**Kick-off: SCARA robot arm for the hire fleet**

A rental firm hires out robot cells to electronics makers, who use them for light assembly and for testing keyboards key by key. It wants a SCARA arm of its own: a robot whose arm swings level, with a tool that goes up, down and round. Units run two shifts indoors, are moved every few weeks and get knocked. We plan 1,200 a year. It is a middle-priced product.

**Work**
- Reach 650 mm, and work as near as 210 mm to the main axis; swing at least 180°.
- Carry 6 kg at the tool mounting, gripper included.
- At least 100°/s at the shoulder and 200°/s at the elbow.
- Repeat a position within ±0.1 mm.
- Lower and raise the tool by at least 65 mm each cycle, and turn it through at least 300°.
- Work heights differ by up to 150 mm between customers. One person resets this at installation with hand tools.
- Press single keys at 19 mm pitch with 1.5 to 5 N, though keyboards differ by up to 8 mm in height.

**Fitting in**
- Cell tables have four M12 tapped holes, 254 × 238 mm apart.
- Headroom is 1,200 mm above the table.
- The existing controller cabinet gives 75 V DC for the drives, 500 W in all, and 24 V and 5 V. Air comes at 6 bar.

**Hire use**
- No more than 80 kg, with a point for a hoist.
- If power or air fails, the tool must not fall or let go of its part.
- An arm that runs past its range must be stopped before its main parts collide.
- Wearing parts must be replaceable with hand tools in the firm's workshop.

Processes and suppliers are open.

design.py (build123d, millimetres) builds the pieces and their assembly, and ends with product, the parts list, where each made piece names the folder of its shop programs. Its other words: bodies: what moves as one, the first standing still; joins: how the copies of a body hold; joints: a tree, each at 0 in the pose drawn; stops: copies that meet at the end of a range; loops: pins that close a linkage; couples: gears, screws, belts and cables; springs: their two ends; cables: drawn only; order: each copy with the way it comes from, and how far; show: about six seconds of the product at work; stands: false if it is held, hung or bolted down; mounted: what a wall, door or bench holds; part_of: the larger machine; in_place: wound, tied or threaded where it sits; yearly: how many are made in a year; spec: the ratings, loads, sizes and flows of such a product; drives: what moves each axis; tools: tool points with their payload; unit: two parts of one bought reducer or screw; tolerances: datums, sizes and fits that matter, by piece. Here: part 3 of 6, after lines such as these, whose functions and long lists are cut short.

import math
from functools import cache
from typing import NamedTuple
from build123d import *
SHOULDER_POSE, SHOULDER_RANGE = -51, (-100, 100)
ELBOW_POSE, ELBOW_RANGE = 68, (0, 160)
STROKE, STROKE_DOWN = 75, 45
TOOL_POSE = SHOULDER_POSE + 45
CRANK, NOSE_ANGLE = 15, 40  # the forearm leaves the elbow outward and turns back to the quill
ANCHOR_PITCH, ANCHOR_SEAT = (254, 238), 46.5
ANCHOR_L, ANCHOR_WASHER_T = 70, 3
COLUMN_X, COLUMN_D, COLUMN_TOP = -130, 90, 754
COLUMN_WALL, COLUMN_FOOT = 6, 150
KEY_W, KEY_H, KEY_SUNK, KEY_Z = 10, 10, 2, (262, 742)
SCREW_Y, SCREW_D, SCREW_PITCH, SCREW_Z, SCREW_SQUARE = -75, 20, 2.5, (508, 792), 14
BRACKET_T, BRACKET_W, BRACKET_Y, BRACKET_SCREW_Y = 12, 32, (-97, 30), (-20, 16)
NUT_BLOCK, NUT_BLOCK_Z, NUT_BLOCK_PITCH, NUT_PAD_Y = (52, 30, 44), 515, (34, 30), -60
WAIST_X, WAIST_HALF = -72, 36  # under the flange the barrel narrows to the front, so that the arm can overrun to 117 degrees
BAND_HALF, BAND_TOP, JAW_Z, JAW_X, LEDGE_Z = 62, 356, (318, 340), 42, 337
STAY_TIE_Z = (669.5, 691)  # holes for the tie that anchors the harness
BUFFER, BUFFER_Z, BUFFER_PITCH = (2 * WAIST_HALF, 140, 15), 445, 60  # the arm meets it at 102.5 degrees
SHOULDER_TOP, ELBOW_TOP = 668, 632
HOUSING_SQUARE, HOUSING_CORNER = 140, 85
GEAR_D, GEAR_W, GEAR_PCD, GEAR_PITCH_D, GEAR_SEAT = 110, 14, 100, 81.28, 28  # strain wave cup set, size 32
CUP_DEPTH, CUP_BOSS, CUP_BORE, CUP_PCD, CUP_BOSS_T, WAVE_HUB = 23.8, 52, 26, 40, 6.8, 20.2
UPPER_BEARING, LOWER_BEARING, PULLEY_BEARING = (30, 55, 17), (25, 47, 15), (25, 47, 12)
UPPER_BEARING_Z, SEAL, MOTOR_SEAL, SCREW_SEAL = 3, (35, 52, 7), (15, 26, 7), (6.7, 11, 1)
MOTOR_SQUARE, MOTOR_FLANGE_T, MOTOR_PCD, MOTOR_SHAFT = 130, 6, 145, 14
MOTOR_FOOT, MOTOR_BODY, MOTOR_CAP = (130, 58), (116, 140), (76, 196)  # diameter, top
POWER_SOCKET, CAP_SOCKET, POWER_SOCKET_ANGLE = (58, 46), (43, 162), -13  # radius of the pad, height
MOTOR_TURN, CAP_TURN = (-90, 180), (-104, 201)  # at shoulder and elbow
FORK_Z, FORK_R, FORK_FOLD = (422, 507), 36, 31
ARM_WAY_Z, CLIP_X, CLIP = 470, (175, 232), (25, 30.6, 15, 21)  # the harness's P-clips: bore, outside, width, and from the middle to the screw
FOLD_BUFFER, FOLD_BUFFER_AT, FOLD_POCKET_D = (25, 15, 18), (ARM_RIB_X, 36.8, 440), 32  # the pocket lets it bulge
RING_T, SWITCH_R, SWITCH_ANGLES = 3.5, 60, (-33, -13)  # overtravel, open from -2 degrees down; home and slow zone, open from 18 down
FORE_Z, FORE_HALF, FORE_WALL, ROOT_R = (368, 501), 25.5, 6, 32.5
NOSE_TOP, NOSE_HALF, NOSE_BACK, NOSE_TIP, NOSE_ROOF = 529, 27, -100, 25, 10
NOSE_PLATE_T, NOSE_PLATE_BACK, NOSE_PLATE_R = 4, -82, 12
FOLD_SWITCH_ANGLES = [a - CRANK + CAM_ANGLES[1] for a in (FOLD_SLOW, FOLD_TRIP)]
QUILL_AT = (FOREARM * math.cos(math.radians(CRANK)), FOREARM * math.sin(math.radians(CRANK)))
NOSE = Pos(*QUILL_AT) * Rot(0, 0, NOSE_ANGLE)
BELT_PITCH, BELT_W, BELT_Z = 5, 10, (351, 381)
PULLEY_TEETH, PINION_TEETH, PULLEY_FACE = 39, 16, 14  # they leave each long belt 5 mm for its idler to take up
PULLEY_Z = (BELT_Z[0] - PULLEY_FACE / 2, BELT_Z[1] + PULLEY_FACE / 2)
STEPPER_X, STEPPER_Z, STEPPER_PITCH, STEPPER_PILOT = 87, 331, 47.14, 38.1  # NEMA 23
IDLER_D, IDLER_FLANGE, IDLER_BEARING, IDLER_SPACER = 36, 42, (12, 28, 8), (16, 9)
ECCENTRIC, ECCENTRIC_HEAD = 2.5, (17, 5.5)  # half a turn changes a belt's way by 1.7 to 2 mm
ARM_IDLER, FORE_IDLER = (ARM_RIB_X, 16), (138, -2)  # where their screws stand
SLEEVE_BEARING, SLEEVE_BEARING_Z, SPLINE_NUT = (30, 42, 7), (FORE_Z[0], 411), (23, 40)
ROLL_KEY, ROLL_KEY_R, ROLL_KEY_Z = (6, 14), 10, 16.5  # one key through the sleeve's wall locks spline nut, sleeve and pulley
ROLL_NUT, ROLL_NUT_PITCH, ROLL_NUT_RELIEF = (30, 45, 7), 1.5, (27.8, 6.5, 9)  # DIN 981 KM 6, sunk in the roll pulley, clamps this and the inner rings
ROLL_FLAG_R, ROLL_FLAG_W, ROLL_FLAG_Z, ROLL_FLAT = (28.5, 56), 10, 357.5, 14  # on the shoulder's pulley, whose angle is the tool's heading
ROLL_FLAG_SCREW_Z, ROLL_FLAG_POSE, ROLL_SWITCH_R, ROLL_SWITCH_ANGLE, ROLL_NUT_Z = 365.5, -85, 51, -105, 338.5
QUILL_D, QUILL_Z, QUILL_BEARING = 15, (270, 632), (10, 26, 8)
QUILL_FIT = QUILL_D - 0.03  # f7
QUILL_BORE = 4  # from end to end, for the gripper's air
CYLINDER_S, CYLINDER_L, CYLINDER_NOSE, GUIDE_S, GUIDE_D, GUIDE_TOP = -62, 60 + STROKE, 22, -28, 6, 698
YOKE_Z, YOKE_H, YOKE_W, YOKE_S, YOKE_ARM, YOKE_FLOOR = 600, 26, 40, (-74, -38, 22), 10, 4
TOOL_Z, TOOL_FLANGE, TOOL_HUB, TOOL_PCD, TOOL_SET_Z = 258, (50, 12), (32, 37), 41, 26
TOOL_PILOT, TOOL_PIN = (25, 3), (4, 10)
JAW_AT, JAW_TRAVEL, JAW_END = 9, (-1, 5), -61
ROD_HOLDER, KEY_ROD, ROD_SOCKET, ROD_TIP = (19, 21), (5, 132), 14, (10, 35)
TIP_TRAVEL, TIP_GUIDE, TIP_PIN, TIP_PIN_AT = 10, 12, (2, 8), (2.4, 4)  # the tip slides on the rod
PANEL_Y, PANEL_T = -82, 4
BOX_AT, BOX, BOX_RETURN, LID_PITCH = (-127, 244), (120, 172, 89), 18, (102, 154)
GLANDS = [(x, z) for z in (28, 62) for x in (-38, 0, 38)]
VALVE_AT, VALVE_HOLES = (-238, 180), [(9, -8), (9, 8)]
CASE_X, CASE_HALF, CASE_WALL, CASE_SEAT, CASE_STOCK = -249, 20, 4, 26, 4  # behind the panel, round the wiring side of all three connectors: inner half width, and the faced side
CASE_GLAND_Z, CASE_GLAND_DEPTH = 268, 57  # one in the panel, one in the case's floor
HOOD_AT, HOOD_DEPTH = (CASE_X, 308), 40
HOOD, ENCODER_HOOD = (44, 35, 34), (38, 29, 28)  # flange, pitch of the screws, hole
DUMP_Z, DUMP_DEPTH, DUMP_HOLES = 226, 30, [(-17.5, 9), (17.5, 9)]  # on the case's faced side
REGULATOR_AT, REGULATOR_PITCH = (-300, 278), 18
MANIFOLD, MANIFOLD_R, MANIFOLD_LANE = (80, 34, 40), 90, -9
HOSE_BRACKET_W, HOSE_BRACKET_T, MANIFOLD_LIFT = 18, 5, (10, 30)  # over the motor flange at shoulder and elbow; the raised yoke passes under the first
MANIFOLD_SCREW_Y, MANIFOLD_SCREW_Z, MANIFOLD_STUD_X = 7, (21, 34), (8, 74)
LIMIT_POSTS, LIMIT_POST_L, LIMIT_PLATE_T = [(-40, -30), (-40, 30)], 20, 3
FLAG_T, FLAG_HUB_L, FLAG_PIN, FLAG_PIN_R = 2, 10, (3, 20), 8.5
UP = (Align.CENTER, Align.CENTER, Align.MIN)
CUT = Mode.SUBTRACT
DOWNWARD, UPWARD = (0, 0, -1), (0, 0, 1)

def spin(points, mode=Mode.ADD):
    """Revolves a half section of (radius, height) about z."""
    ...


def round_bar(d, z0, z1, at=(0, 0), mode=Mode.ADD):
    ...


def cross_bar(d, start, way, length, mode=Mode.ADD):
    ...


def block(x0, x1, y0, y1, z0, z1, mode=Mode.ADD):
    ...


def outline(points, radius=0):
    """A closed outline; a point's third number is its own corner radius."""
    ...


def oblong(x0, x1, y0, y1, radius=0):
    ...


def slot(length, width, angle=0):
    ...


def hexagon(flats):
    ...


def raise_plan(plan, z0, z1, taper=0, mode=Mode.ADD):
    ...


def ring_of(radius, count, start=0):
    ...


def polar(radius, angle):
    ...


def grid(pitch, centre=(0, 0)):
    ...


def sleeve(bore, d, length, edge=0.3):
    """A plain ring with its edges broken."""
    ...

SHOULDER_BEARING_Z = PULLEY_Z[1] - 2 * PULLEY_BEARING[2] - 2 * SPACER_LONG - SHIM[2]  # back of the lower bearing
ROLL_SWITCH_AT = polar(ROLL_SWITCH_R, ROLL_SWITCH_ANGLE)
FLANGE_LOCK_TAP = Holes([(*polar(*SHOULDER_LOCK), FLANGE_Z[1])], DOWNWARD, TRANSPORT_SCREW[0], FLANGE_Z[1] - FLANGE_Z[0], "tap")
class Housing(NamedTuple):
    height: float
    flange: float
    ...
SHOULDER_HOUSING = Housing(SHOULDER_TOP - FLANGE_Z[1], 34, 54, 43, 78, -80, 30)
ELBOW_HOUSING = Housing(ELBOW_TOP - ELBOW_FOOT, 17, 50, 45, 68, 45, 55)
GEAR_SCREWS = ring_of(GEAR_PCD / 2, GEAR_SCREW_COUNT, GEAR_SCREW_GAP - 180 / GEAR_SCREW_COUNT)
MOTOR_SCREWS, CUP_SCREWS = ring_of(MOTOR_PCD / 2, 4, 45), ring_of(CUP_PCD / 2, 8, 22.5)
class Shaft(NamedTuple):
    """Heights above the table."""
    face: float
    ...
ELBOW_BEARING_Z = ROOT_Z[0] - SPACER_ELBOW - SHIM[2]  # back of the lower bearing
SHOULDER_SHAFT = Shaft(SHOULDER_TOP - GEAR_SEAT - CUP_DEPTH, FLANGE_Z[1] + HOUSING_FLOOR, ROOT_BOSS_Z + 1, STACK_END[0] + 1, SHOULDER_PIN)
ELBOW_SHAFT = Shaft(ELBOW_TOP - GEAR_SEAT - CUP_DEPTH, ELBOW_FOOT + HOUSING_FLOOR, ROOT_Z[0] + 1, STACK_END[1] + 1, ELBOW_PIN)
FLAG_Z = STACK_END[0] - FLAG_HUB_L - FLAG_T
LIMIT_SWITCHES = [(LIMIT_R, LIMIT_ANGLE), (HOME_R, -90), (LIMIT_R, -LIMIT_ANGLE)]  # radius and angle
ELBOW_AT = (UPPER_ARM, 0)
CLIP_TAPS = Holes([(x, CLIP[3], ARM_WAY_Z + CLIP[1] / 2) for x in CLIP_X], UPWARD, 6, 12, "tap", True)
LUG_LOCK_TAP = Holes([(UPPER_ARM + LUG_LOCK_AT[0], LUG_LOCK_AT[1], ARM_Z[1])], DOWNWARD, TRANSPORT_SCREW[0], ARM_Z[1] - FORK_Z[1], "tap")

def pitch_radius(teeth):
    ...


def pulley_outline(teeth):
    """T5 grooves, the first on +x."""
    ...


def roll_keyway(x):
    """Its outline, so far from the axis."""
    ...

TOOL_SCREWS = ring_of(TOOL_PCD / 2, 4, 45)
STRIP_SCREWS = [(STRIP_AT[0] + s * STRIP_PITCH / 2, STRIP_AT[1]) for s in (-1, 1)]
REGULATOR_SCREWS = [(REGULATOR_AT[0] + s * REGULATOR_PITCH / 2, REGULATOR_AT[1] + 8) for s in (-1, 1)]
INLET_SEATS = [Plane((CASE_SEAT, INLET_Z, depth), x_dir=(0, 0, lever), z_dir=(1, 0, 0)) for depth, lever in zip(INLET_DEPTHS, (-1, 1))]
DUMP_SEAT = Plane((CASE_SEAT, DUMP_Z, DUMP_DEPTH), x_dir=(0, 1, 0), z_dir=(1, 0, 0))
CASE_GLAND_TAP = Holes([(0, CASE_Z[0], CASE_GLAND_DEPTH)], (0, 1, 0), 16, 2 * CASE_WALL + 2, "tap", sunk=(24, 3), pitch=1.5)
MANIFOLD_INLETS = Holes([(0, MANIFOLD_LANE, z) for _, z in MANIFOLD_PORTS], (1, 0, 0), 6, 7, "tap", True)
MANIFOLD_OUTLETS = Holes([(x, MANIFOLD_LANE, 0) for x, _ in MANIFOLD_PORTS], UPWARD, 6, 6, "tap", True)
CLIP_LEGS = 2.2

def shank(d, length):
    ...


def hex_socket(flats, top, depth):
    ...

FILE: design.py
@cache
def make_pan_screw(d, length):
    head, tall = {3: (5.6, 2.4), 4: (8, 3.1)}[d]
    with BuildPart() as screw:
        round_bar(head, 0, tall)
        fillet(screw.edges().group_by(Axis.Z)[-1], 0.55 * tall)
        shank(d, length)
        with Locations((0, 0, tall)), PolarLocations(0, 2, 0, 180):
            Box(head / 2, 0.2 * d, tall, mode=CUT)
    return screw.part


def make_anchor_bolt():
    with BuildPart() as bolt:
        raise_plan(hexagon(18), 0, 7.5)
        shank(12, ANCHOR_L)
    return bolt.part


def make_set_screw(d, length):
    with BuildPart() as screw:
        shank(d, length)
        hex_socket(d / 2, 0, d / 2)
    return screw.part


def make_nut(d, flats, tall):
    with BuildPart() as nut:
        raise_plan(hexagon(flats), 0, tall)
        Hole(d / 2)
    return nut.part


def make_washer(bore, d, t):
    with BuildPart() as washer:
        round_bar(d, 0, t)
        Hole(bore / 2)
    return washer.part


def make_dowel(d, length):
    with BuildPart() as pin:
        round_bar(d, 0, length)
        chamfer(pin.edges().filter_by(GeomType.CIRCLE), 0.1 * d)
    return pin.part


def make_spring_pin(d, length, wall):
    with BuildPart() as pin:
        round_bar(d, -length, 0)
        chamfer(pin.edges().filter_by(GeomType.CIRCLE), wall, wall / 2)
        Hole(d / 2 - wall)
        block(-0.3, 0.3, -d, 0, -length, 0, CUT)
    return pin.part


def make_clinch_nut(d):
    with BuildPart() as nut:
        round_bar({4: 7.9, 5: 8.7}[d], 0, 2)
        round_bar(d + 1.4, -0.9, 0)
        Hole(d / 2)
    return nut.part


def make_limit_post():
    with BuildPart() as post:
        raise_plan(hexagon(8), 0, LIMIT_POST_L)
        shank(5, 8)
        round_bar(5, LIMIT_POST_L - 10, LIMIT_POST_L, mode=CUT)
    return post.part


def make_eye_bolt():
    with BuildPart() as bolt:
        spin([(0, 0), (10, 0), (10, 2), (7, 6), (0, 6)])
        with Locations(Location((0, 0, 18.5), (90, 0, 0))):
            Torus(14, 4)
        shank(8, 13)
    return bolt.part


def make_grease_plug():
    with BuildPart() as plug:
        round_bar(25, 0, 8)
        fillet(plug.edges().group_by(Axis.Z)[-1], 2)
        shank(12, 7)
        hex_socket(6, 8, 5)
    return plug.part


def make_fold_buffer():
    d, tall, stud = FOLD_BUFFER
    with BuildPart() as buffer:
        spin([(0, 0), (d / 2, 0), (d / 2, 2), (d / 2 - 2, tall), (0, tall)])
        fillet(buffer.edges().group_by(Axis.Z)[-1], 2)
        shank(6, stud)
    return buffer.part


def make_grommet(hole, bore, wall, holes=((0, 0),)):
    with BuildPart() as grommet:
        round_bar(hole + 3, -wall - 2.5, 2.5)
        fillet(grommet.edges().filter_by(GeomType.CIRCLE), 1.5)
        spin([(hole / 2, 0), (hole, 0), (hole, -wall), (hole / 2, -wall)], CUT)
        with Locations(*holes):
            Hole(bore / 2)
    return grommet.part


def make_p_clip():
    """Round a bundle that runs along x; its legs lie on z = 0, about the screw."""
    bore, d, wide, reach = CLIP
    with BuildPart() as clip:
        cross_bar(d, (-wide / 2, reach, d / 2), (1, 0, 0), wide)
        raise_plan(outline([(-wide / 2, -wide / 2, 6), (wide / 2, -wide / 2, 6), (wide / 2, reach), (-wide / 2, reach)]), 0, CLIP_LEGS)
        cross_bar(bore, (-wide / 2, reach, d / 2), (1, 0, 0), wide, CUT)
        round_bar(6.4, 0, CLIP_LEGS, mode=CUT)
    return clip.part


def make_roll_nut():
    bore, d, tall = ROLL_NUT
    with BuildPart() as nut:
        spin([(bore / 2, 0), (d / 2, 0), (d / 2, tall - 2), (d / 2 - 3.5, tall), (bore / 2, tall)])
        with PolarLocations(d / 2, 4):
            Box(4, 5, tall, align=UP, mode=CUT)
    return nut.part


def make_feather_key(width, length):
    with BuildPart() as key:
        extrude(slot(length, width, 90), width)
    return key.part


def make_o_ring(bore, cord):
    with BuildPart() as ring:
        Torus((bore + cord) / 2, cord / 2)
    return ring.part


def make_shaft_seal(size):
    """Its back is at z = 0; its lip and open side, above, face the grease that it keeps in."""
    bore, d, w = size
    r, h = bore / 2, (d - bore) / 2
    case = [(0.93, 0), (1, 0.1), (1, 0.9), (0.93, 1), (0.76, 1), (0.72, 0.95), (0.72, 0.28)]
    lip = [(0.3, 0.28), (0.25, 0.42), (0.4, 0.6), (0.4, 0.76), (0.3, 0.95), (0.23, 0.95), (0, 0.76), (0, 0.68), (0.2, 0.28), (0.22, 0)]
    with BuildPart() as seal:
        spin([(r + a * h, b * w) for a, b in case] + [(r + a * w, b * w) for a, b in lip])
    return seal.part


def make_inner_ring(size):
    bore, d, w = size
    return sleeve(bore, bore + 0.32 * (d - bore), w)


def make_outer_ring(size):
    """With the balls and their shields."""
    bore, d, w = size
    gap, land, r = bore / 2 + 0.16 * (d - bore) + 0.05, d / 2 - 0.15 * (d - bore), d / 2
    with BuildPart() as ring:
        spin([(gap, 0.4), (land, 0.4), (land, 0), (r - 0.3, 0), (r, 0.3), (r, w - 0.3), (r - 0.3, w), (land, w), (land, w - 0.4), (gap, w - 0.4)])
    return ring.part

QUILL_BALLS, QUILL_BALL_D, QUILL_BALL_R = 10, 4.76, (QUILL_BEARING[0] + QUILL_BEARING[1]) / 4


def make_quill_inner_ring():
    """With its balls"""
    with BuildPart() as ring:
        add(make_inner_ring(QUILL_BEARING))
        with Locations((0, 0, QUILL_BEARING[2] / 2)), PolarLocations(QUILL_BALL_R, QUILL_BALLS):
            Sphere(QUILL_BALL_D / 2)
    return ring.part


def make_quill_outer_ring():
    with BuildPart() as ring:
        add(make_outer_ring(QUILL_BEARING))
        with Locations((0, 0, QUILL_BEARING[2] / 2)):
            Torus(QUILL_BALL_R, QUILL_BALL_D / 2 + 0.04, mode=CUT)
    return ring.part


class Taper(NamedTuple):
    """A taper roller bearing: the outer ring's width, the roller's diameter, and where the cones meet."""
    size: tuple
    cup: float
    roller: float
    apex: float


UPPER_TAPER, LOWER_TAPER = Taper(UPPER_BEARING, 13, 5.9, -76.9), Taper(LOWER_BEARING, 11.5, 5.2, -65.2)
RACE_ANGLE, ROLLER_ANGLE, ROLLERS = 16, 2, 19


def make_taper_cup(b):
    r, slope = b.size[1] / 2, math.tan(math.radians(RACE_ANGLE))
    with BuildPart() as ring:
        spin([(0.04 - b.apex * slope, 0), (r - 0.6, 0), (r, 0.6), (r, b.cup), (0.04 + (b.cup - b.apex) * slope, b.cup)])
    return ring.part


def make_taper_cone(b):
    """The inner ring with its rollers."""
    r, w = b.size[0] / 2, b.size[2]
    lean, half, slope = RACE_ANGLE - ROLLER_ANGLE, math.tan(math.radians(ROLLER_ANGLE)), math.tan(math.radians(RACE_ANGLE - 2 * ROLLER_ANGLE))
    low, high, long = 0.13 * w, 0.81 * w, 0.6 * w
    r_low, r_high = ((z - b.apex) * slope + 0.2 for z in (low, high))
    reach = (0.43 * w - b.apex) / math.cos(math.radians(lean))
    with BuildPart() as ring:
        spin([(r, 0), (r_low + 0.6, 0), (r_low + 0.6, low - 0.5), (r_low, low - 0.5), (r_low, low), (r_high, high), (r_high + 0.35 * b.roller, high),
              (r_high + 0.35 * b.roller, w), (r + 0.6, w), (r, w - 0.6)])
        with Locations(*[Rot(0, 0, 360 * k / ROLLERS) * Pos(0, 0, b.apex) * Rot(0, lean, 0) * Pos(0, 0, reach) for k in range(ROLLERS)]):
            Cone((reach - long / 2) * half, (reach + long / 2) * half, long)
    return ring.part


def make_circular_spline():
    with BuildPart() as ring:
        round_bar(GEAR_D, 0, GEAR_W)
        chamfer(ring.edges().filter_by(GeomType.CIRCLE), 1)
        Hole(GEAR_PITCH_D / 2 + 0.08)
        with Locations(*GEAR_SCREWS):
            Hole(2.75)
    return ring.part


def make_flexspline():
    r, low, boss = GEAR_PITCH_D / 2 - 0.28, -CUP_DEPTH, CUP_BOSS / 2
    with BuildPart() as cup:
        spin([(0, low), (boss, low), (boss, low + 0.5), (r - 4, low + 0.5), (r - 0.5, low + 4), (r - 0.5, -1), (r, 0), (r, GEAR_W), (r - 1.5, GEAR_W),
              (r - 1.5, low + 4.5), (r - 4.5, low + 1.5), (boss, low + 1.5), (boss, low + CUP_BOSS_T), (0, low + CUP_BOSS_T)])
        Hole(CUP_BORE / 2)
        with Locations(*CUP_SCREWS):  # eight M8 of class 12.9 at 30 kN hold 480 N m in grease
            Hole(4.5)
    return cup.part


def make_wave_generator():
    ball, circle = 5.7, 33.3
    with BuildPart() as plug:
        round_bar(GEAR_PITCH_D - 4, 0, GEAR_W - 0.3)
        spin([(circle - 2.3, GEAR_W / 2), (circle + 2.3, GEAR_W / 2), (circle + 2.3, GEAR_W), (circle - 2.3, GEAR_W)], CUT)
        with Locations((0, 0, GEAR_W / 2 + 0.5)), PolarLocations(circle, 23):
            Sphere(ball / 2)
        round_bar(31.4, 0, WAVE_HUB)
        Hole(MOTOR_SHAFT / 2)
        block(-2.5, 2.5, 0, MOTOR_SHAFT / 2 + 2.3, 0, WAVE_HUB, CUT)
    return plug.part


# ================================================================ servo motor: z = 0 is its flange's face, its inside
SHAFT_SHOULDER, SHAFT_END, MOTOR_KEY, MOTOR_KEY_Z, PILOT_L = WAVE_HUB - GEAR_SEAT, 1 - GEAR_SEAT, (5, 16), -17.5, 6
MOTOR_ROOM, MOTOR_BEARINGS = (104, 16, 128), [(15, 35, 5, 16), (10, 30, 128, 137)]  # diameters, heights
SOCKET_L, TACHO_Z, DISC_Z = 12, (MOTOR_BODY[1], 166), 176
POWER_SHELL, ENCODER_SHELL = (22, 0), (25, 90)  # thread, and angle of the key: neither plug goes on the other's socket
POWER_PORT = Rot(0, 0, POWER_SOCKET_ANGLE) * Plane((POWER_SOCKET[0], 0, POWER_SOCKET[1]), x_dir=(0, -1, 0), z_dir=(1, 0, 0)).location
CAP_PORT = Plane((CAP_SOCKET[0], 0, CAP_SOCKET[1]), x_dir=(0, 0, -1), z_dir=(1, 0, 0)).location
PLUG_BEND, PLUG_LEG, PLUG_BOOT = (37, 20), 54, (14, 20)  # the cable leaves along x


def socket(port, under, shell):
    d, key = shell
    with BuildPart() as receptacle:
        raise_plan(oblong(-15, 15, -15, 15, 3), -under, 0)
        round_bar(d, 0, SOCKET_L)
        round_bar(d - 5, 3, SOCKET_L, mode=CUT)
        raise_plan(Rot(0, 0, key) * oblong(-1, 1, d / 2 - 3.5, d / 2 - 2), 3, SOCKET_L)
    return port * receptacle.part


def seam(d, z):
    """The V where two covers meet."""
    spin([(d / 2 - 0.5, z), (d / 2 + 0.5, z - 1), (d / 2 + 0.5, z + 1)], CUT)


def make_servo_case():
    half, cut = MOTOR_SQUARE / 2, HOUSING_CORNER * math.sqrt(2) - MOTOR_SQUARE / 2
    corners = [(half, -cut), (half, cut), (cut, half), (-cut, half)]
    (foot, waist), (body, top), pilot = MOTOR_FOOT, MOTOR_BODY, GEAR_D / 2 - 0.02
    with BuildPart() as case:
        spin([(0, -PILOT_L), (pilot - 0.6, -PILOT_L), (pilot, 0.6 - PILOT_L), (pilot, -4.3), (pilot - 1.6, -4.3), (pilot - 1.6, -1.7), (pilot, -1.7), (pilot, 0),
              (foot / 2, 0), (foot / 2, waist - 3), (foot / 2 - 3, waist), (body / 2, waist), (body / 2, top - 2), (body / 2 - 2, top), (0, top)])
        raise_plan(outline(corners + [(-x, -y) for x, y in corners], 3), 0, MOTOR_FLANGE_T)
        seam(body, top - 12)
        with Locations((0, foot / 2, waist - 14)):
            Sphere(13)  # brush cover
        for at in ring_of(body / 2 - 9, 2, 51):  # tie bolts
            raise_plan(Pos(*at) * hexagon(8), top, top + 4)
            round_bar(5, top, top + 7, at)
        add(POWER_PORT * Box(34, 34, 20, align=UP, mode=Mode.PRIVATE), mode=CUT)
        add(socket(POWER_PORT, 5, POWER_SHELL))
        round_bar(*MOTOR_ROOM, mode=CUT)
        round_bar(MOTOR_SEAL[1], -PILOT_L, MOTOR_SEAL[2] - PILOT_L, mode=CUT)
        round_bar(18, -PILOT_L, top, mode=CUT)
        for _, d, z0, z1 in MOTOR_BEARINGS:
            round_bar(d, z0, z1, mode=CUT)
        for at in MOTOR_SCREWS:
            round_bar(9, 0, MOTOR_FLANGE_T, at, CUT)
    return case.part


def make_servo_bearing(k):
    bore, d, z0, z1 = MOTOR_BEARINGS[k]
    return sleeve(bore + 0.06, d, z1 - z0)


def make_servo_magnet():
    with BuildPart() as magnet:
        with BuildSketch():
            Circle(MOTOR_ROOM[0] / 2)
            Circle(36, mode=CUT)
            add(outline([(0, 0), polar(80, -35), polar(80, 35)]), mode=Mode.INTERSECT)
        extrude(amount=62)
    return magnet.part


def make_servo_shaft():
    with BuildPart() as shaft:
        round_bar(MOTOR_SHAFT, SHAFT_END, SHAFT_SHOULDER)
        round_bar(MOTOR_BEARINGS[0][0], SHAFT_SHOULDER, MOTOR_ROOM[1])
        round_bar(18, MOTOR_ROOM[1] + 0.05, MOTOR_ROOM[2] - 0.05)
        round_bar(MOTOR_BEARINGS[1][0], 0, DISC_Z + 2)
        chamfer(shaft.edges().group_by(Axis.Z)[0], 0.5)
        add(Pos(0, MOTOR_SHAFT / 2 - 3, MOTOR_KEY_Z) * Rot(-90, 0, 0) * make_feather_key(*MOTOR_KEY), mode=CUT)
        round_bar(5, SHAFT_END, SHAFT_END + 13, mode=CUT)
    return shaft.part


def make_servo_armature():
    """Slotted core, winding heads and commutator."""
    with BuildPart() as armature:
        spin([(9, 20), (26, 20), (32, 25), (32, 32), (35.4, 32), (35.4, 92), (32, 92), (32, 99), (26, 104), (18, 104), (18, 124), (9, 124)])
        with Locations((0, 0, 62)), PolarLocations(35, 13):
            Box(5, 2.5, 60, mode=CUT)
    return armature.part


def make_servo_brush():
    with BuildPart() as brush:
        block(18.1, 30, -3, 3, 109, 119)
        block(24, 46, -5, 5, 107, MOTOR_ROOM[2])
    return brush.part


def make_tachogenerator():
    return sleeve(MOTOR_BEARINGS[1][0] + 0.4, 56, TACHO_Z[1] - TACHO_Z[0], 1)


def make_encoder_disc():
    with BuildPart() as disc:
        round_bar(44, 0, 1)
        round_bar(16, -6, 0)
        Hole(MOTOR_BEARINGS[1][0] / 2)
    return disc.part


def make_encoder_board():
    """On three posts over the disc, with its light barrier."""
    with BuildPart() as board:
        round_bar(60, 15, 16.6)
        for at in ring_of(25, 3, 60):
            round_bar(4, 0, 15, at)
        block(16, 27, -5, 5, 6, 15)
        block(15, 23, -6, 6, 9.4, 11.6, CUT)
        block(-12, 2, -8, 8, 16.6, 19)
    return board.part


def make_encoder_cap():
    (d, top), foot = MOTOR_CAP, MOTOR_BODY[1]
    with BuildPart() as cap:
        round_bar(d, foot, top)
        fillet(cap.edges().group_by(Axis.Z)[-1], 3)
        seam(d, top - 16)
        add(socket(CAP_PORT, 9, ENCODER_SHELL))
        round_bar(d - 4, foot, top - 2, mode=CUT)
    return cap.part


def make_motor_plug(shell=POWER_SHELL):
    """Right-angle plug: coupling nut, elbow and cable clamp; z = 0 is the socket's pad."""
    (high, r), (bore, key) = PLUG_BEND, shell
    with BuildPart() as plug:
        round_bar(30, 2, high - r + 1)
        chamfer(plug.edges().filter_by(GeomType.CIRCLE), 1)
        revolve(Pos(0, 0, high - r) * Face(Wire.make_circle(13)), Axis((r, 0, high - r), (0, 1, 0)), 90)
        for d, x0, x1 in ((27, r - 1, 36), (29, 36, 44), (19, 44, PLUG_LEG)):
            cross_bar(d, (x0, 0, high), (1, 0, 0), x1 - x0)
        block(47, PLUG_LEG - 2, -15, 15, high - 4, high + 4)
        round_bar(bore, 2, SOCKET_L, mode=CUT)
        round_bar(bore - 5.4, 3.2, SOCKET_L)
        raise_plan(Rot(0, 0, key) * oblong(-1.2, 1.2, bore / 2 - 3.7, bore / 2 - 2), 3, SOCKET_L, mode=CUT)
    return plug.part


def make_encoder_plug():
    """With a rubber boot."""
    with BuildPart() as plug:
        add(make_motor_plug(ENCODER_SHELL))
        cross_bar(PLUG_BOOT[0], (PLUG_LEG, 0, PLUG_BEND[0]), (1, 0, 0), PLUG_BOOT[1])
    return plug.part


# ================================================================ stepper, belts and ball spline
STEPPER_SQUARE, STEPPER_L, STEPPER_FLANGE, PINION_Z = 56.4, 76, 5, BELT_Z[0] - 13.5


def make_stepper():
    with BuildPart() as motor:
        block(-STEPPER_SQUARE / 2, STEPPER_SQUARE / 2, -STEPPER_SQUARE / 2, STEPPER_SQUARE / 2, -STEPPER_L, 0)
        chamfer(motor.edges().filter_by(Axis.Z), 4)
        for x, y in grid((STEPPER_PITCH, STEPPER_PITCH)):
            raise_plan(Pos(x + math.copysign(5.2, x), y + math.copysign(5.2, y)) * oblong(-10, 10, -10, 10, 4.8), -STEPPER_L, -STEPPER_FLANGE, mode=CUT)
            round_bar(5.1, -STEPPER_FLANGE, 0, (x, y), CUT)
        round_bar(STEPPER_PILOT, 0, 1.6)
        round_bar(30.4, -62, -12, mode=CUT)
        round_bar(8.1, -70, 2, mode=CUT)
    return motor.part


def make_stepper_rotor():
    with BuildPart() as rotor:
        round_bar(8, -69.9, 21)
        chamfer(rotor.edges().group_by(Axis.Z)[-1], 0.5)
        round_bar(30, -61.9, -12.1)
        block(3.5, 5, -4, 4, 6, 21, CUT)
    return rotor.part


def make_pinion():
    with BuildPart() as pulley:
        round_bar(18, 0, 6)
        round_bar(28, 6, 7.5)
        raise_plan(outline(pulley_outline(PINION_TEETH)), 7.5, 19.5)
        round_bar(28, 19.5, 21)
        Hole(4)
        cross_bar(4, (0, 0, 3), (1, 0, 0), 10, CUT)
    return pulley.part


class Belt:
    """A T5 belt, anticlockwise round wheels (x, y, pitch radius); a wheel on its back has a negative radius. The first has a groove at that angle."""

    def __init__(self, wheels, groove):
        self.wheels = wheels
        self.leaves = [math.atan2(b[1] - a[1], b[0] - a[0]) - math.acos((a[2] - b[2]) / math.dist(a[:2], b[:2])) for a, b in zip(wheels, wheels[1:] + wheels[:1])]
        self.arcs = [(self.leaves[k] - self.leaves[k - 1]) % math.copysign(math.tau, r) * r for k, (_, _, r) in enumerate(wheels)]
        self.runs = [(self.rim(k + 1, a) - self.rim(k, a)).length for k, a in enumerate(self.leaves)]
        self.length = sum(self.arcs + self.runs)
        self.teeth = int(self.length / BELT_PITCH)
        self.first = (math.radians(groove) - self.leaves[-1]) * wheels[0][2] % BELT_PITCH

    def rim(self, k, angle, out=0):
        x, y, r = self.wheels[k % len(self.wheels)]
        return Vector(x + (r + out) * math.cos(angle), y + (r + out) * math.sin(angle))

    def along(self, s, out):
        s %= self.length
        for k, (arc, run) in enumerate(zip(self.arcs, self.runs)):
            if s <= arc:
                return self.rim(k, self.leaves[k - 1] + s / self.wheels[k][2], out)
            if s <= arc + run + 1e-9:
                return self.rim(k, self.leaves[k], out) * (1 - (s - arc) / run) + self.rim(k + 1, self.leaves[k], out) * ((s - arc) / run)
            s -= arc + run

    def groove(self, k):
        """The angle at which wheel k meshes."""
        return math.degrees(self.leaves[k - 1] + (self.first - sum(self.arcs[:k] + self.runs[:k])) % (self.length / self.teeth) / self.wheels[k][2])


def make_belt(b):
    tooth = [(-1.3, -BELT_ROOT), (-0.85, -BELT_TIP), (0.85, -BELT_TIP), (1.3, -BELT_ROOT)]
    inside = Wire.make_polygon([b.along(b.first + k * b.length / b.teeth + u, out) for k in range(b.teeth) for u, out in tooth])
    with BuildLine() as back:
        for k, arc in enumerate(b.arcs):
            ThreePointArc(*[b.rim(k, b.leaves[k - 1] + f * arc / b.wheels[k][2], BELT_BACK) for f in (0, 0.5, 1)])
            Line(b.rim(k, b.leaves[k], BELT_BACK), b.rim(k + 1, b.leaves[k], BELT_BACK))
    with BuildPart() as loop:
        extrude(Face(back.wire(), [inside]), BELT_W / 2, both=True)
    return loop.part


BELT_TIP, BELT_ROOT, BELT_BACK = 1.7, 0.4, 0.6  # from the pitch line
PULLEY_R, FORE_POSE = pitch_radius(PULLEY_TEETH), ELBOW_POSE - CRANK
IDLER_AT = [(x + ECCENTRIC, y) for x, y in (ARM_IDLER, FORE_IDLER)]
FORE_BELT = Belt([(*QUILL_AT, PULLEY_R), (0, 0, PULLEY_R), (*IDLER_AT[1], IDLER_D / 2 + BELT_TIP)], TOOL_POSE - SHOULDER_POSE - FORE_POSE)
ARM_BELT = Belt([(*ELBOW_AT, PULLEY_R), (*IDLER_AT[0], -IDLER_D / 2 - BELT_BACK), (0, 0, PULLEY_R)], FORE_BELT.groove(1) + FORE_POSE)
MOTOR_BELT = Belt([(0, 0, PULLEY_R), (STEPPER_X, 0, pitch_radius(PINION_TEETH))], ARM_BELT.groove(2) + SHOULDER_POSE)
QUILL_NECK = YOKE_Z + YOKE_FLOOR


def make_quill():
    """Hollow ball spline shaft, bought with its ends machined."""
    with BuildPart() as quill:
        round_bar(QUILL_FIT, QUILL_Z[0], QUILL_NECK)
        round_bar(QUILL_BEARING[0], QUILL_NECK, QUILL_Z[1])
        rims = quill.edges().filter_by(GeomType.CIRCLE).group_by(Axis.Z)
        chamfer(rims[0] + rims[-1], 0.6)
        round_bar(QUILL_BORE, *QUILL_Z, mode=CUT)
        round_bar(5, QUILL_Z[1] - 7, QUILL_Z[1], mode=CUT)
        for side in (-1, 1):
            round_bar(2.6, QUILL_Z[0], QUILL_NECK, (0, side * QUILL_D / 2), CUT)
        block(QUILL_D / 2 - 0.5, QUILL_D, -5, 5, TOOL_Z + TOOL_SET_Z - 6, TOOL_Z + TOOL_SET_Z + 6, CUT)
    return quill.part


def make_spline_nut():
    with BuildPart() as nut:
        add(sleeve(QUILL_FIT + 0.1, *SPLINE_NUT, 0.5))
        for side in (-1, 1):  # the rows of balls
            round_bar(2.5, 5, SPLINE_NUT[1] - 5, (0, side * QUILL_D / 2))
        extrude(roll_keyway(ROLL_KEY_R), 5, mode=CUT)
    return nut.part


# ================================================================ air parts and sensors
CYLINDER_Z, CYLINDER_CAP, CYLINDER_THREAD, G18 = NOSE_TOP - NOSE_ROOF, (27, 16), 20, 9.73
CYLINDER_PORTS = (-CYLINDER_CAP[1] / 2, CYLINDER_CAP[1] / 2 - CYLINDER_L)
PISTON_L = CYLINDER_L - 2 * CYLINDER_CAP[1] - STROKE
REED_Z = [-CYLINDER_CAP[1] - PISTON_L / 2 - down for down in (STROKE, 0)]  # the piston's middle at each end
ROD_THREAD = tuple(YOKE_Z + z - CYLINDER_Z for z in (6, YOKE_H + 7))


def make_air_cylinder():  # ISO 6432, bore 20, with a plain rear cap
    d, cap = CYLINDER_CAP
    with BuildPart() as body:
        round_bar(d, -cap, 0)
        round_bar(d, -CYLINDER_L, cap - CYLINDER_L)
        round_bar(21.3, cap - CYLINDER_L, -cap)
        round_bar(CYLINDER_NOSE, 0, CYLINDER_THREAD)
        round_bar(20, cap - CYLINDER_L, -cap, mode=CUT)
        round_bar(8.1, -cap, CYLINDER_THREAD, mode=CUT)
        for z in CYLINDER_PORTS:
            cross_bar(G18, (-d / 2, 0, z), (1, 0, 0), 7, CUT)
            round_bar(2.5, *sorted((z, -CYLINDER_L / 2)), (-8, 0), CUT)
    return body.part


def make_piston_rod():
    low = REED_Z[0] - PISTON_L / 2 + STROKE - STROKE_DOWN
    with BuildPart() as rod:
        round_bar(19.9, low, low + PISTON_L)
        round_bar(8, low, ROD_THREAD[1])
        chamfer(rod.edges().group_by(Axis.Z)[-1], 0.6)
    return rod.part


def make_reed_switch():
    """On a spring clip round the barrel."""
    with BuildPart() as switch:
        round_bar(22.5, -4, 4)
        block(-3, 3, 10, 16.5, -11, 11)
        round_bar(21.26, -11, 11, mode=CUT)
        block(-9, 9, -12, 0, -4, 4, CUT)
    return switch.part


TUBE_D, FITTING_L, ELBOW_FITTING = 4, 16.7, (12, 18.5)  # the elbow's height and reach


def make_push_in_fitting():
    with BuildPart() as fitting:
        raise_plan(hexagon(10), 0, 4)
        spin([(0, 4), (4.9, 4), (4.9, 14.5), (3, 14.5), (3, 15.6), (4, 15.6), (4, FITTING_L), (0, FITTING_L)])
        shank(6, 5)
        Hole(1.5)
        round_bar(4.2, 2, FITTING_L, mode=CUT)
    return fitting.part


def push_in_mouth(start, way, reach, depth=14):
    """A branch with its collet, whose teeth grip a tube or a stem."""
    for d, x0, x1, mode in ((10, 0, reach - 2.2, Mode.ADD), (6, 0, reach, Mode.ADD), (8, reach - 1.1, reach, Mode.ADD), (TUBE_D - 0.04, reach - depth, reach, CUT)):
        cross_bar(d, Vector(start) + Vector(way) * x0, way, x1 - x0, mode)


def make_push_in_elbow(thread, flats, mouths=ELBOW_FITTING[:1]):
    reach = ELBOW_FITTING[1]
    with BuildPart() as elbow:
        round_bar(10.6, 4, mouths[-1] + 5.5)
        fillet(elbow.edges().group_by(Axis.Z)[-1], 3)
        raise_plan(hexagon(flats), 0, 4)
        shank(thread, 5)
        for z in mouths:
            push_in_mouth((0, 0, z), (1, 0, 0), reach, reach + 2)
        round_bar(2.8, -5, mouths[-1], mode=CUT)
    return elbow.part


BLOCKING_L, PILOT_Z, RELEASE_Z, DOUBLE_Z = 34, 28, 19.5, (12, 23)
INLINE_L, INLINE_STEM, INLINE_BRANCH, NEEDLE_L = 26, 13, (15, 16), 18  # of throttle and tee; the branch's height and reach


def make_blocking_elbow():
    """Lets air out of its port only while the pilot, its outer mouth, has pressure, or the pin is pushed."""
    with BuildPart() as elbow:
        add(make_push_in_elbow(G18, 12))
        round_bar(13, ELBOW_FITTING[0] + 5.2, BLOCKING_L)
        cross_bar(3, (0, -8, RELEASE_Z), (0, 1, 0), 16)
        push_in_mouth((0, 0, PILOT_Z), (1, 0, 0), ELBOW_FITTING[1])
    return elbow.part


def inline_body():
    """Its stem is plugged into a mouth at z = 0."""
    round_bar(TUBE_D, -INLINE_STEM, 2)
    push_in_mouth((0, 0, 2), UPWARD, INLINE_L - 2)
    round_bar(2.5, -INLINE_STEM, INLINE_L, mode=CUT)


def make_throttle():
    """Meters the air that leaves the cylinder; a screwdriver sets its needle, and a nut locks it."""
    z = INLINE_BRANCH[0]
    with BuildPart() as throttle:
        cross_bar(8, (0, 0, z), (1, 0, 0), NEEDLE_L - 6)
        extrude(Plane.YZ.offset(NEEDLE_L - 6) * Pos(0, z) * hexagon(7), 2)
        cross_bar(4, (0, 0, z), (1, 0, 0), NEEDLE_L)
        block(NEEDLE_L - 1.2, NEEDLE_L, -0.4, 0.4, z - 3, z + 3, CUT)
        inline_body()
    return throttle.part


def make_pilot_tee():
    z, reach = INLINE_BRANCH
    with BuildPart() as tee:
        inline_body()
        push_in_mouth((0, 0, z), (1, 0, 0), reach, reach)
        round_bar(2.5, 0, INLINE_L, mode=CUT)
    return tee.part


SWIVEL_L = 36


def make_air_swivel():
    with BuildPart() as swivel:
        raise_plan(hexagon(12), 0, 5)
        spin([(0, 5), (5, 5), (5, 6), (7, 6), (7, 24), (4.5, 26), (4.5, SWIVEL_L), (0, SWIVEL_L)])
        shank(5, 5)
        Hole(1.2)
        round_bar(4.2, SWIVEL_L - 15, SWIVEL_L, mode=CUT)
    return swivel.part


def make_silencer():
    with BuildPart() as silencer:
        raise_plan(hexagon(13), 0, 4)
        round_bar(10, 4, 5.5)
        shank(G18, 6)
    return silencer.part


VALVE_BODY, VALVE_OUTLETS, VALVE_EXHAUSTS = (60, 27, 18), (-9.5, 9.5), (-16, 16)


def valve_port(x, side):
    return Plane((x, side * VALVE_BODY[1] / 2, VALVE_BODY[2] / 2), x_dir=(1, 0, 0), z_dir=(0, side, 0)).location


VALVE_PORTS = [valve_port(x, 1) for x in VALVE_OUTLETS] + [valve_port(x, -1) for x in (0, *VALVE_EXHAUSTS)]
DUMP_L, DUMP_PORTS = 44, [valve_port(0, 1), valve_port(-8, -1), valve_port(8, -1)]  # outlet, supply, exhaust


def valve_block(length, holes, ports):
    with BuildPart() as body:
        Box(length, *VALVE_BODY[1:], align=UP)
        fillet(body.edges().filter_by(Axis.X), 1)
        for at in holes:
            round_bar(3.3, 0, VALVE_BODY[2], at, CUT)
        with Locations(*ports):
            Cylinder(G18 / 2, 16, mode=CUT)
    return body.part


def make_valve_body():
    return valve_block(VALVE_BODY[0], [(y, -x) for x, y in VALVE_HOLES], VALVE_PORTS)


def make_dump_valve():
    return valve_block(DUMP_L, DUMP_HOLES, DUMP_PORTS)


def make_valve_coil():
    """Pilot block, coil and plug."""
    with BuildPart() as coil:
        block(30, 42, -13, 13, 0.3, 17.7)
        block(42, 68, -13.5, 12.5, 0.2, 17.8)
        block(43, 68, 12.5, 38.5, 1, 17)
        cross_bar(13, (68, 27.5, 9), (1, 0, 0), 8)
        cross_bar(12, (68, 0, 9), (1, 0, 0), 4)
    return coil.part


REGULATOR = (26, 30, 26)


def make_regulator():
    """The push-in inlet is below, the outlet at the side."""
    w, h, deep = REGULATOR
    with BuildPart() as body:
        raise_plan(oblong(-w / 2, w / 2, -h / 2, h / 2, 3), 0, deep)
        cross_bar(14, (0, 0, deep / 2), (0, 1, 0), h / 2 + 8)
        cross_bar(18, (0, h / 2 + 8, deep / 2), (0, 1, 0), 10)
        cross_bar(10, (-w / 2 - 8, -4, deep / 2), (1, 0, 0), w / 2)
        cross_bar(11, (0, 0, deep / 2), (0, -1, 0), h / 2 + 8)
        for x, y in REGULATOR_SCREWS:
            round_bar(3.3, 0, deep, (x - REGULATOR_AT[0], y - REGULATOR_AT[1]), CUT)
    return body.part


HOOD_BACK = 12


def make_connector(size):
    """A multipole connector, mated: the base, whose insert passes the wall, the locking lever and the hood."""
    half, pitch, hole = size[0] / 2, *size[1:]
    with BuildPart() as body:
        raise_plan(oblong(-half, half, -half, half, 2), 0, 10)
        raise_plan(oblong(-half, half, -half, half, 3), 10, HOOD_DEPTH)
        chamfer(body.edges().group_by(Axis.Z)[-1], 2)
        round_bar(hole - 1, -HOOD_BACK, 0)
        block(10 - half, half - 12, 2, 10, HOOD_DEPTH, HOOD_DEPTH + 1)
        block(half, half + 2, -9, 9, 4, 26)
        cross_bar(5, (half, 0, 8), (1, 0, 0), 3)
        for x, y in grid((pitch, pitch)):
            round_bar(4.5, 0, HOOD_DEPTH, (x, y), CUT)
            raise_plan(Pos(x + math.copysign(3.5, x), y + math.copysign(3.5, y)) * oblong(-7.5, 7.5, -7.5, 7.5, 4), 10, HOOD_DEPTH, mode=CUT)
    return body.part


GLAND_L, GLAND_MOUTH = 25, -8


def make_gland():
    with BuildPart() as gland:
        raise_plan(hexagon(19), 0, 3.5)
        spin([(0, GLAND_MOUTH), (8, GLAND_MOUTH), (8, 5.5), (10.6, 5.5), (10.6, 19), (10, 21), (7.6, GLAND_L), (0, GLAND_L)])
        Hole(5)
    return gland.part


def make_terminal_strip():
    with BuildPart() as terminals:
        Box(59, 19, 4, align=UP)
        with GridLocations(10, 0, 6, 1):
            Box(7, 19, 8, align=UP)
            with GridLocations(0, 9.6, 1, 2):
                Cylinder(3.1, 15.5, align=UP)
        for k in range(6):
            cross_bar(3.5, (10 * k - 25, -10, 4.5), (0, 1, 0), 20, CUT)
        for x, _ in STRIP_SCREWS:
            round_bar(3.2, 0, 4, (x, 0), CUT)
            round_bar(5.8, 4, 16, (x, 0), CUT)
    return terminals.part


def make_earth_lug():
    with BuildPart() as lug:
        round_bar(8, 0, 0.8)
        block(-2, 2, -12, 0, 0, 0.8)
        cross_bar(4, (0, -7, 2), (0, -1, 0), 7)
        Hole(2.15)
    return lug.part


SWITCH_L, SWITCH_GAP, SWITCH_PLUG = 40, 1, (6, 16)  # the plug's thread, and what stands beyond the switch
PLUGGED_L = SWITCH_L + SWITCH_PLUG[1]


def make_proximity_switch():
    """Its face is at z = 0."""
    with BuildPart() as switch:
        round_bar(8, 0, SWITCH_L)
    return switch.part


def make_switch_plug():
    thread, long = SWITCH_PLUG
    with BuildPart() as plug:
        spin([(4, -thread), (5, -thread), (5, 2), (4.5, 2), (4.5, 9), (2.5, long), (0, long), (0, 0), (4, 0)])
    return plug.part


GRIPPER_SLOT = (-49, -45, -41)  # foot, neck and roof of the jaws' guide


def make_gripper():
    foot, neck, roof = GRIPPER_SLOT
    with BuildPart() as body:
        round_bar(TOOL_FLANGE[0], -12, 0)
        raise_plan(oblong(-24, 27, -15, 15, 2), -26, -12)
        raise_plan(oblong(-21, 21, -14, 14, 2), -43, -26)
        raise_plan(oblong(-25, 25, -13, 13, 1), foot, -39)
        for side in (-1, 1):
            span = sorted((side * (JAW_AT + JAW_TRAVEL[0] - 6), side * (JAW_AT + JAW_TRAVEL[1] + 6)))
            block(*span, -5.05, 5.05, foot, neck, CUT)
            block(*span, -8.05, 8.05, neck, roof, CUT)
        for at in TOOL_SCREWS:
            round_bar(4, -10, 0, at, CUT)
        round_bar(TOOL_PILOT[0] - 0.02, 0, TOOL_PILOT[1] - 0.05)
        round_bar(TOOL_PIN[0] + 0.02, -TOOL_PIN[1] / 2 - 0.5, 0, (TOOL_PCD / 2, 0), CUT)
        round_bar(5, -8, TOOL_PILOT[1], mode=CUT)
        round_bar(16, -34, -8, mode=CUT)
    return body.part


def make_gripper_jaw():
    foot, neck, roof = GRIPPER_SLOT
    with BuildPart() as jaw:
        block(-6, 6, -8, 8, neck + 0.03, roof - 0.03)
        block(-6, 6, -5, 5, foot - 0.1, neck + 0.03)
        block(-6, 6, -8, 8, JAW_END, foot - 0.1)
        round_bar(5, JAW_END, JAW_END + 10, mode=CUT)
    return jaw.part


def make_cable_tie(bundle):
    """Closed round a bundle that runs along z."""
    with BuildPart() as tie:
        round_bar(bundle + 2.4, -1.8, 1.8)
        block(-3.2, 3.2, -bundle / 2 - 4.6, -bundle / 2, -3.1, 3.1)
        Hole(bundle / 2)
    return tie.part


def make_stay_tie():
    """Through the stay's two holes and round the harness; the stay's face is at y = 0."""
    low, high = STAY_TIE_Z
    with BuildPart() as tie:
        for grow, mode in ((0.6, Mode.ADD), (-0.6, CUT)):
            front, back, bottom, top = -0.6 - grow, 24.2 + grow, low - grow, high + grow
            extrude(Plane.YZ * outline([(front, bottom, 0.8 + grow), (back, bottom, 7 + grow), (back, top, 7 + grow), (front, top, 0.8 + grow)]), 1.8, both=True, mode=mode)
        block(-3.1, 3.1, 10, 16.4, high + 0.6, high + 4)
    return tie.part


# ================================================================ where everything stands
def up(z):
    return Pos(0, 0, z)


def turn(angle):
    return Rot(0, 0, angle)


def facing(at, way):
    return Plane(at, z_dir=way).location


def heads(holes, out=0):
    """The seats of the screws that go into these holes, so far out from their mouths."""
    sunk = holes.sunk[1] if holes.sunk else 0
    return [facing(Vector(p) + Vector(holes.way) * (sunk - out), -Vector(holes.way)) for p in holes.at]


def pinned(holes, length):
    """The places of pins in the middle of these holes."""
    return [facing(Vector(p) + Vector(holes.way) * (holes.depth - length) / 2, holes.way) for p in holes.at]


def point(frame, x=0, y=0, z=0):
    return [round(v, 3) for v in (frame * Pos(x, y, z)).position]


def heading(frame, x=0, y=0, z=0):
    return [round(v, 5) for v in (frame * Pos(x, y, z)).position - frame.position]


TABLE, FLIP = up(ANCHOR_L - ANCHOR_WASHER_T - ANCHOR_SEAT), Rot(180, 0, 0)
COLUMN = TABLE * Pos(COLUMN_X, 0, 0)
ARM = TABLE * turn(SHOULDER_POSE)
ELBOW = ARM * Pos(*ELBOW_AT)
FORE = ELBOW * turn(FORE_POSE)
HEAD = FORE * NOSE
TOOL = Pos(HEAD.position) * turn(TOOL_POSE)
KEY = COLUMN * Plane((KEY_SUNK - COLUMN_D / 2, 0, COLUMN_FOOT), x_dir=(0, -1, 0), z_dir=(-1, 0, 0)).location
HEIGHT_SCREW = COLUMN * Pos(0, SCREW_Y, SCREW_Z[0])
NUT = TABLE * Pos(COLUMN_X, NUT_PAD_Y, NUT_BLOCK_Z) * Rot(90, 0, 0)
PANEL = TABLE * Pos(0, PANEL_Y, 0) * Rot(90, 0, 0)
IN_BOX = PANEL * Pos(*BOX_AT, PANEL_T)
VALVES = [PANEL * Pos(*VALVE_AT, PANEL_T + k * VALVE_BODY[2]) * turn(90) for k in range(2)]  # gripper, stroke
GLAND_SEATS = [IN_BOX * Pos(x, -BOX[1] / 2, z) * Rot(90, 0, 0) for x, z in GLANDS]
CASE = PANEL * Pos(CASE_X, 0) * Rot(0, 180, 0)
CASE_GLANDS = [PANEL * Pos(CASE_X, CASE_GLAND_Z, PANEL_T) * turn(30), CASE * heads(CASE_GLAND_TAP)[0]]
PINION = TABLE * Pos(STEPPER_X, 0) * turn(MOTOR_BELT.groove(1))
TOOTH = 360 / PULLEY_TEETH
FLAG_TEETH = round((ROLL_FLAG_POSE - SHOULDER_POSE - ARM_BELT.groove(2)) / TOOTH)
PULLEYS = [frame * turn(angle) * up(PULLEY_Z[0]) for frame, angle in ((ARM, ARM_BELT.groove(2) + FLAG_TEETH * TOOTH), (FORE, FORE_BELT.groove(1)))]
CYLINDER = HEAD * Pos(CYLINDER_S, 0, CYLINDER_Z)
BLOCKING_ELBOWS = [CYLINDER * Plane((-CYLINDER_CAP[0] / 2, 0, z), x_dir=(0, 0, way), z_dir=(-1, 0, 0)).location for z, way in zip(CYLINDER_PORTS, (-1, 1))]
THROTTLES = [place * Plane((ELBOW_FITTING[1], 0, ELBOW_FITTING[0]), x_dir=(0, side, 0), z_dir=(1, 0, 0)).location for place, side in zip(BLOCKING_ELBOWS, (1, -1))]
PILOT_TEES = [place * Plane((ELBOW_FITTING[1], 0, PILOT_Z), x_dir=(0, -side, 1), z_dir=(1, 0, 0)).location for place, side in zip(BLOCKING_ELBOWS, (1, -1))]
YOKE, HOLDER = HEAD * up(YOKE_Z), HEAD * up(NOSE_TOP + NOSE_PLATE_T)
REEDS = [CYLINDER * up(z) for z in REED_Z]
IDLER_FRAMES = [frame * Pos(*at, z) for frame, at, z in zip((ARM, FORE), IDLER_AT, BELT_Z[::-1])]
IDLER_FEET = [frame * up(-IDLER_BEARING[2] / 2) for frame in IDLER_FRAMES]
KEY_HOLDER = TOOL * Pos(-JAW_AT, 0, TOOL_Z + JAW_END) * FLIP
ROD_END = ROD_HOLDER[1] - ROD_SOCKET + KEY_ROD[1]
TIP = KEY_HOLDER * up(ROD_END - TIP_GUIDE)
LIMIT_PLATE_Z = JAW_Z[0] - LIMIT_POST_L - LIMIT_PLATE_T

CARRIER_SWITCHES = [TABLE * Pos(*at, z - SWITCH_GAP) * FLIP for at, z in (*[(polar(*p), FLAG_Z) for p in LIMIT_SWITCHES], (ROLL_SWITCH_AT, ROLL_FLAG_Z))]
ELBOW_SWITCHES = [ELBOW * Pos(*polar(SWITCH_R, a), FORE_Z[1] + FLAG_T + SWITCH_GAP) for a in (*SWITCH_ANGLES, *FOLD_SWITCH_ANGLES)]
SHOULDER_BUFFER = TABLE * Plane((WAIST_X, 0, BUFFER_Z), x_dir=(0, 1, 0), z_dir=(1, 0, 0)).location
FORK_BUFFER = ELBOW * Pos(0, -FORK_R, sum(FORK_Z) / 2) * Rot(90, 0, 0)
CLIPS = [ARM * Pos(at) * FLIP for at in CLIP_TAPS.at]
TRANSPORT_LOCKS = [(TABLE, FLANGE_LOCK_TAP), (ARM, LUG_LOCK_TAP)]
HOSE_BRACKETS = [frame * up(top + MOTOR_FLANGE_T) * turn(45) * Pos(MOTOR_PCD / 2, 0) for frame, top in ((TABLE, SHOULDER_TOP), (ELBOW, ELBOW_TOP))]
MANIFOLDS = [frame * Pos(MANIFOLD_R - MOTOR_PCD / 2, -MANIFOLD_SCREW_Y, lift) for frame, lift in zip(HOSE_BRACKETS, MANIFOLD_LIFT)]
MANIFOLD_ELBOWS = [m * Plane(p, x_dir=(0, -1, 0), z_dir=(-1, 0, 0)).location for m in MANIFOLDS for p in MANIFOLD_INLETS.at]
MANIFOLD_FITTINGS = [m * seat for m in MANIFOLDS for seat in heads(MANIFOLD_OUTLETS)]
VALVE_ELBOWS = [VALVES[0] * VALVE_PORTS[0] * turn(180), VALVES[1] * VALVE_PORTS[0] * turn(-90), VALVES[1] * VALVE_PORTS[1] * turn(-90)]
DUMP = CASE * DUMP_SEAT.location
DUMP_COIL, DOUBLE_ELBOW = DUMP * Pos((DUMP_L - VALVE_BODY[0]) / 2, 0), DUMP * DUMP_PORTS[0] * turn(90)
SUPPLY_ELBOWS = [*[v * VALVE_PORTS[2] for v in VALVES], DUMP * DUMP_PORTS[1] * turn(90)]
CONNECTORS = [PANEL * Pos(*HOOD_AT, PANEL_T), *[CASE * seat.location for seat in INLET_SEATS]]


class Joint(NamedTuple):
    fixed: Location
    moving: Location
    housing: Housing
    shaft: Shaft
    top: float
    lower_bearing: float
    motor_turn: float
    cap_turn: float

    @property
    def foot(self):
        return self.top - self.housing.height

    @property
    def motor(self):
        return self.fixed * up(self.top) * turn(self.motor_turn)

    @property
    def cap(self):
        return self.fixed * up(self.top) * turn(self.cap_turn)


SHOULDER_JOINT = Joint(TABLE, ARM, SHOULDER_HOUSING, SHOULDER_SHAFT, SHOULDER_TOP, SHOULDER_BEARING_Z, MOTOR_TURN[0], CAP_TURN[0])
ELBOW_JOINT = Joint(ELBOW, FORE, ELBOW_HOUSING, ELBOW_SHAFT, ELBOW_TOP, ELBOW_BEARING_Z, MOTOR_TURN[1], CAP_TURN[1])
JOINTS = (SHOULDER_JOINT, ELBOW_JOINT)
MOTOR_PLUGS = [place for j in JOINTS for place in (j.motor * POWER_PORT, j.cap * CAP_PORT)]


# ================================================================ cables and hoses
# Electrics. The controller is a cabinet of its own, with the mains fuse and the amplifiers' fuses. Its two conduits end on the connector case: power, 24 V and signals at the controller connector
#   (37 pins), encoders at the smaller encoder connector (24 pins). The harness connector has sockets, so no hood goes on another's base. All their terminations lie inside the case.
#   75 V, 11 A peak, from each servo amplifier: a link, the harness connector, a power cable (2 x 1.5 mm2 and earth) to each motor plug. These contacts bear 13 A.
#   The controller keeps what both amplifiers draw together to 6.6 A, except in braking.
#   5 V, 0.5 A: encoders and tachogenerators, on a screened cable from each encoder plug to the harness connector, and a link each.
#   24 V, 2.8 A a phase, from the stepper driver: box cable, terminal strip, stepper cable.
#   24 V, 1 A, fused on the terminal board: two valve coils of 3 W, eight proximity switches, each with its plug, six relays and two reed switches.
#   24 V, 0.25 A, with both poles through the contactor and a fuse of its own on the board: the dump valve's coil, and nothing else.
#   Earth: a core of the box cable goes to the earth screw, which holds box and panel together, and the panel earths the case; the power cables earth the motors, and these the castings.
#   Stop chain, closed while all is well: the controller's stop button and a relay for each of the four overtravel switches. The switches give 24 V while they are clear, so a cam,
#   a broken lead, a loose plug and a blown fuse all open it. The relays of the elbow's two slow zones lie in it too, bridged only by the contact of its tachometer relay, under 45 degrees a second.
#   An open chain brakes both servos at peak current; then the contactor cuts the amplifiers, puts the armatures on resistors, and cuts the stepper driver and the dump valve.
#   No axis has a holding brake, since none of the turning ones lifts. From full speed with 6 kg, shoulder drive and buffer take the 50 J by 110 degrees.
#   The elbow's 47 J need 28 degrees, with 10 ms of delay: run into a slow zone at full speed it stands by 161 or -10 degrees, and tripped by overtravel from within one, by 162.5 or -4.
#   Homing: shoulder and elbow find the one edge of their home switch, the roll its flag; then each servo goes on to its encoder's index.
#   Air at 6 bar: regulator, dump valve, stroke valve (two tubes) and gripper valve (one), over both manifolds to the cylinder and through the quill.
#   Each cylinder port has a blocking elbow with a throttle, and a tee in the other port's tube pilots it. Without current the dump valve vents both valves and their tubes: both elbows shut,
#   the quill stays on the air in the cylinder, and the gripper's spring keeps its grip. If a tube pulls out, a raised quill stays up and a falling one stays throttled.
POWER_D, SIGNAL_D, LINK_D, LEAD_D, COIL_STEPS = 9, 8, 6, 3, 6
DARK, PALE, BRAIDED = "black rubber", "#d8d4c4 plastic", "#77756c plastic"
ELBOW_SQUARE = Pos(ELBOW.position)  # at the elbow, along the base's axes


def leg(body, frame, *points):
    """Points of a cable on one body; three more numbers give its direction there."""
    return [(body, Vector(point(frame, *p[:3])), Vector(heading(frame, *p[3:])) if p[3:] else None) for p in points]


def leaving(body, frame, z):
    return leg(body, frame, (0, 0, z, 0, 0, 1))


def entering(body, frame, z):
    return leg(body, frame, (0, 0, z, 0, 0, -1))


def back(stations):
    return [(body, p, way and -way) for body, p, way in stations[::-1]]


def aimed(stations):
    """Gives each point that has none the direction of the arc through its neighbours."""
    out = []
    for k, (body, p, way) in enumerate(stations):
        a, b = p - stations[max(k - 1, 0)][1], stations[min(k + 1, len(stations) - 1)][1] - p
        out.append((body, p, (way or (a * b.dot(b) + b * a.dot(a) if a.length and b.length else a + b)).normalized()))
    return out


def beside(stations, side, across, along):
    """A lane of a bundle: so far across in its plane of bending, and so far along side."""
    lane = []
    for body, p, way in aimed(stations):
        normal = way.cross(Vector(side)).normalized()
        lane.append((body, p + normal * across + normal.cross(way) * along, way))
    return lane


def coiled(bodies, frame, spine, side, radius, turns, start, loose):
    """One tube of a coil round a spine; the second half hangs on the second body. loose: the steps that are pulled straight at each end."""
    curve, count, stations = Edge.make_spline([point(frame, *p) for p in spine]), turns * COIL_STEPS, []
    for k in range(loose[0], count + 1 - loose[1]):
        way, angle = curve % (k / count), math.radians(start + 360 * k / COIL_STEPS)
        u = way.cross(Vector(side)).normalized()
        v = way.cross(u)
        swirl = (v * math.cos(angle) - u * math.sin(angle)) * (math.tau * radius) + way * (curve.length / turns)
        stations.append((bodies[k > count / 2], curve @ (k / count) + (u * math.cos(angle) + v * math.sin(angle)) * radius, swirl))
    return stations


def cable(d, finish, *legs):
    stations = aimed([station for part in legs for station in part])
    return {"d": d, "finish": finish, "through": [[body, [round(v, 2) for v in p], [round(v, 3) for v in way]] for body, p, way in stations]}


def plug_end(body, k):
    return leg(body, MOTOR_PLUGS[k], (PLUG_LEG + k % 2 * PLUG_BOOT[1], 0, PLUG_BEND[0], -1, 0, 0))


def elbow_end(body, place):
    return leg(body, place, (ELBOW_FITTING[1], 0, ELBOW_FITTING[0], -1, 0, 0))


def from_box(k, x, y, *inside):
    """Out of the box through a gland; inside: the way there from its terminals."""
    return leg("carrier", IN_BOX, *inside) + leg("carrier", GLAND_SEATS[k], (x, y, GLAND_MOUTH, 0, 0, 1), (x, y, GLAND_L, 0, 0, 1))


HOOD_TOP, CLUSTER_Y, HARNESS_Z = HOOD_AT[1] + HOOD[0] / 2, PANEL_Y - PANEL_T - HOOD_DEPTH / 2, 690
ARCH_Y = BRACKET_Y[0] - 21  # the harness passes in front of the screw bracket as the carrier rises
HARNESS = aimed(leg("carrier", TABLE, (HOOD_AT[0], CLUSTER_Y, HOOD_TOP, *UPWARD), (-246, CLUSTER_Y, 400), (-243, CLUSTER_Y, 475), (-237, CLUSTER_Y, 547), (-222, ARCH_Y + 8, 612),
                    (-189, ARCH_Y + 2, 657), (-141, ARCH_Y, 683), (-80, -102, HARNESS_Z), (-30, -80, HARNESS_Z), (8, -75, HARNESS_Z, 1, 0.03, 0)))
HARNESS_TIES = [(1, 0.2), (1, 0.3), (3, 0.1), (4, 0.95), (5, 0.25), (5, 0.75)]  # a point of the harness, and the part of the way to the next
TIED, LOOP_TIED, RISER_TIED, LEAD_TIED = (-3.4, 27), 19, 14, 12.6  # the bundle's middle across the harness, and its diameter; those of the thinner bundles
RISER = leg("carrier", TABLE, (-213, -154, 134, *UPWARD), (-211, -152, 222, *UPWARD))  # beside the box
BOX_LOOP = aimed(leg("carrier", TABLE, (-16, -124, 128), (4, -118, 170), (-4, -108, 216), (-30, -92, 246), (-42, -66, 240)))
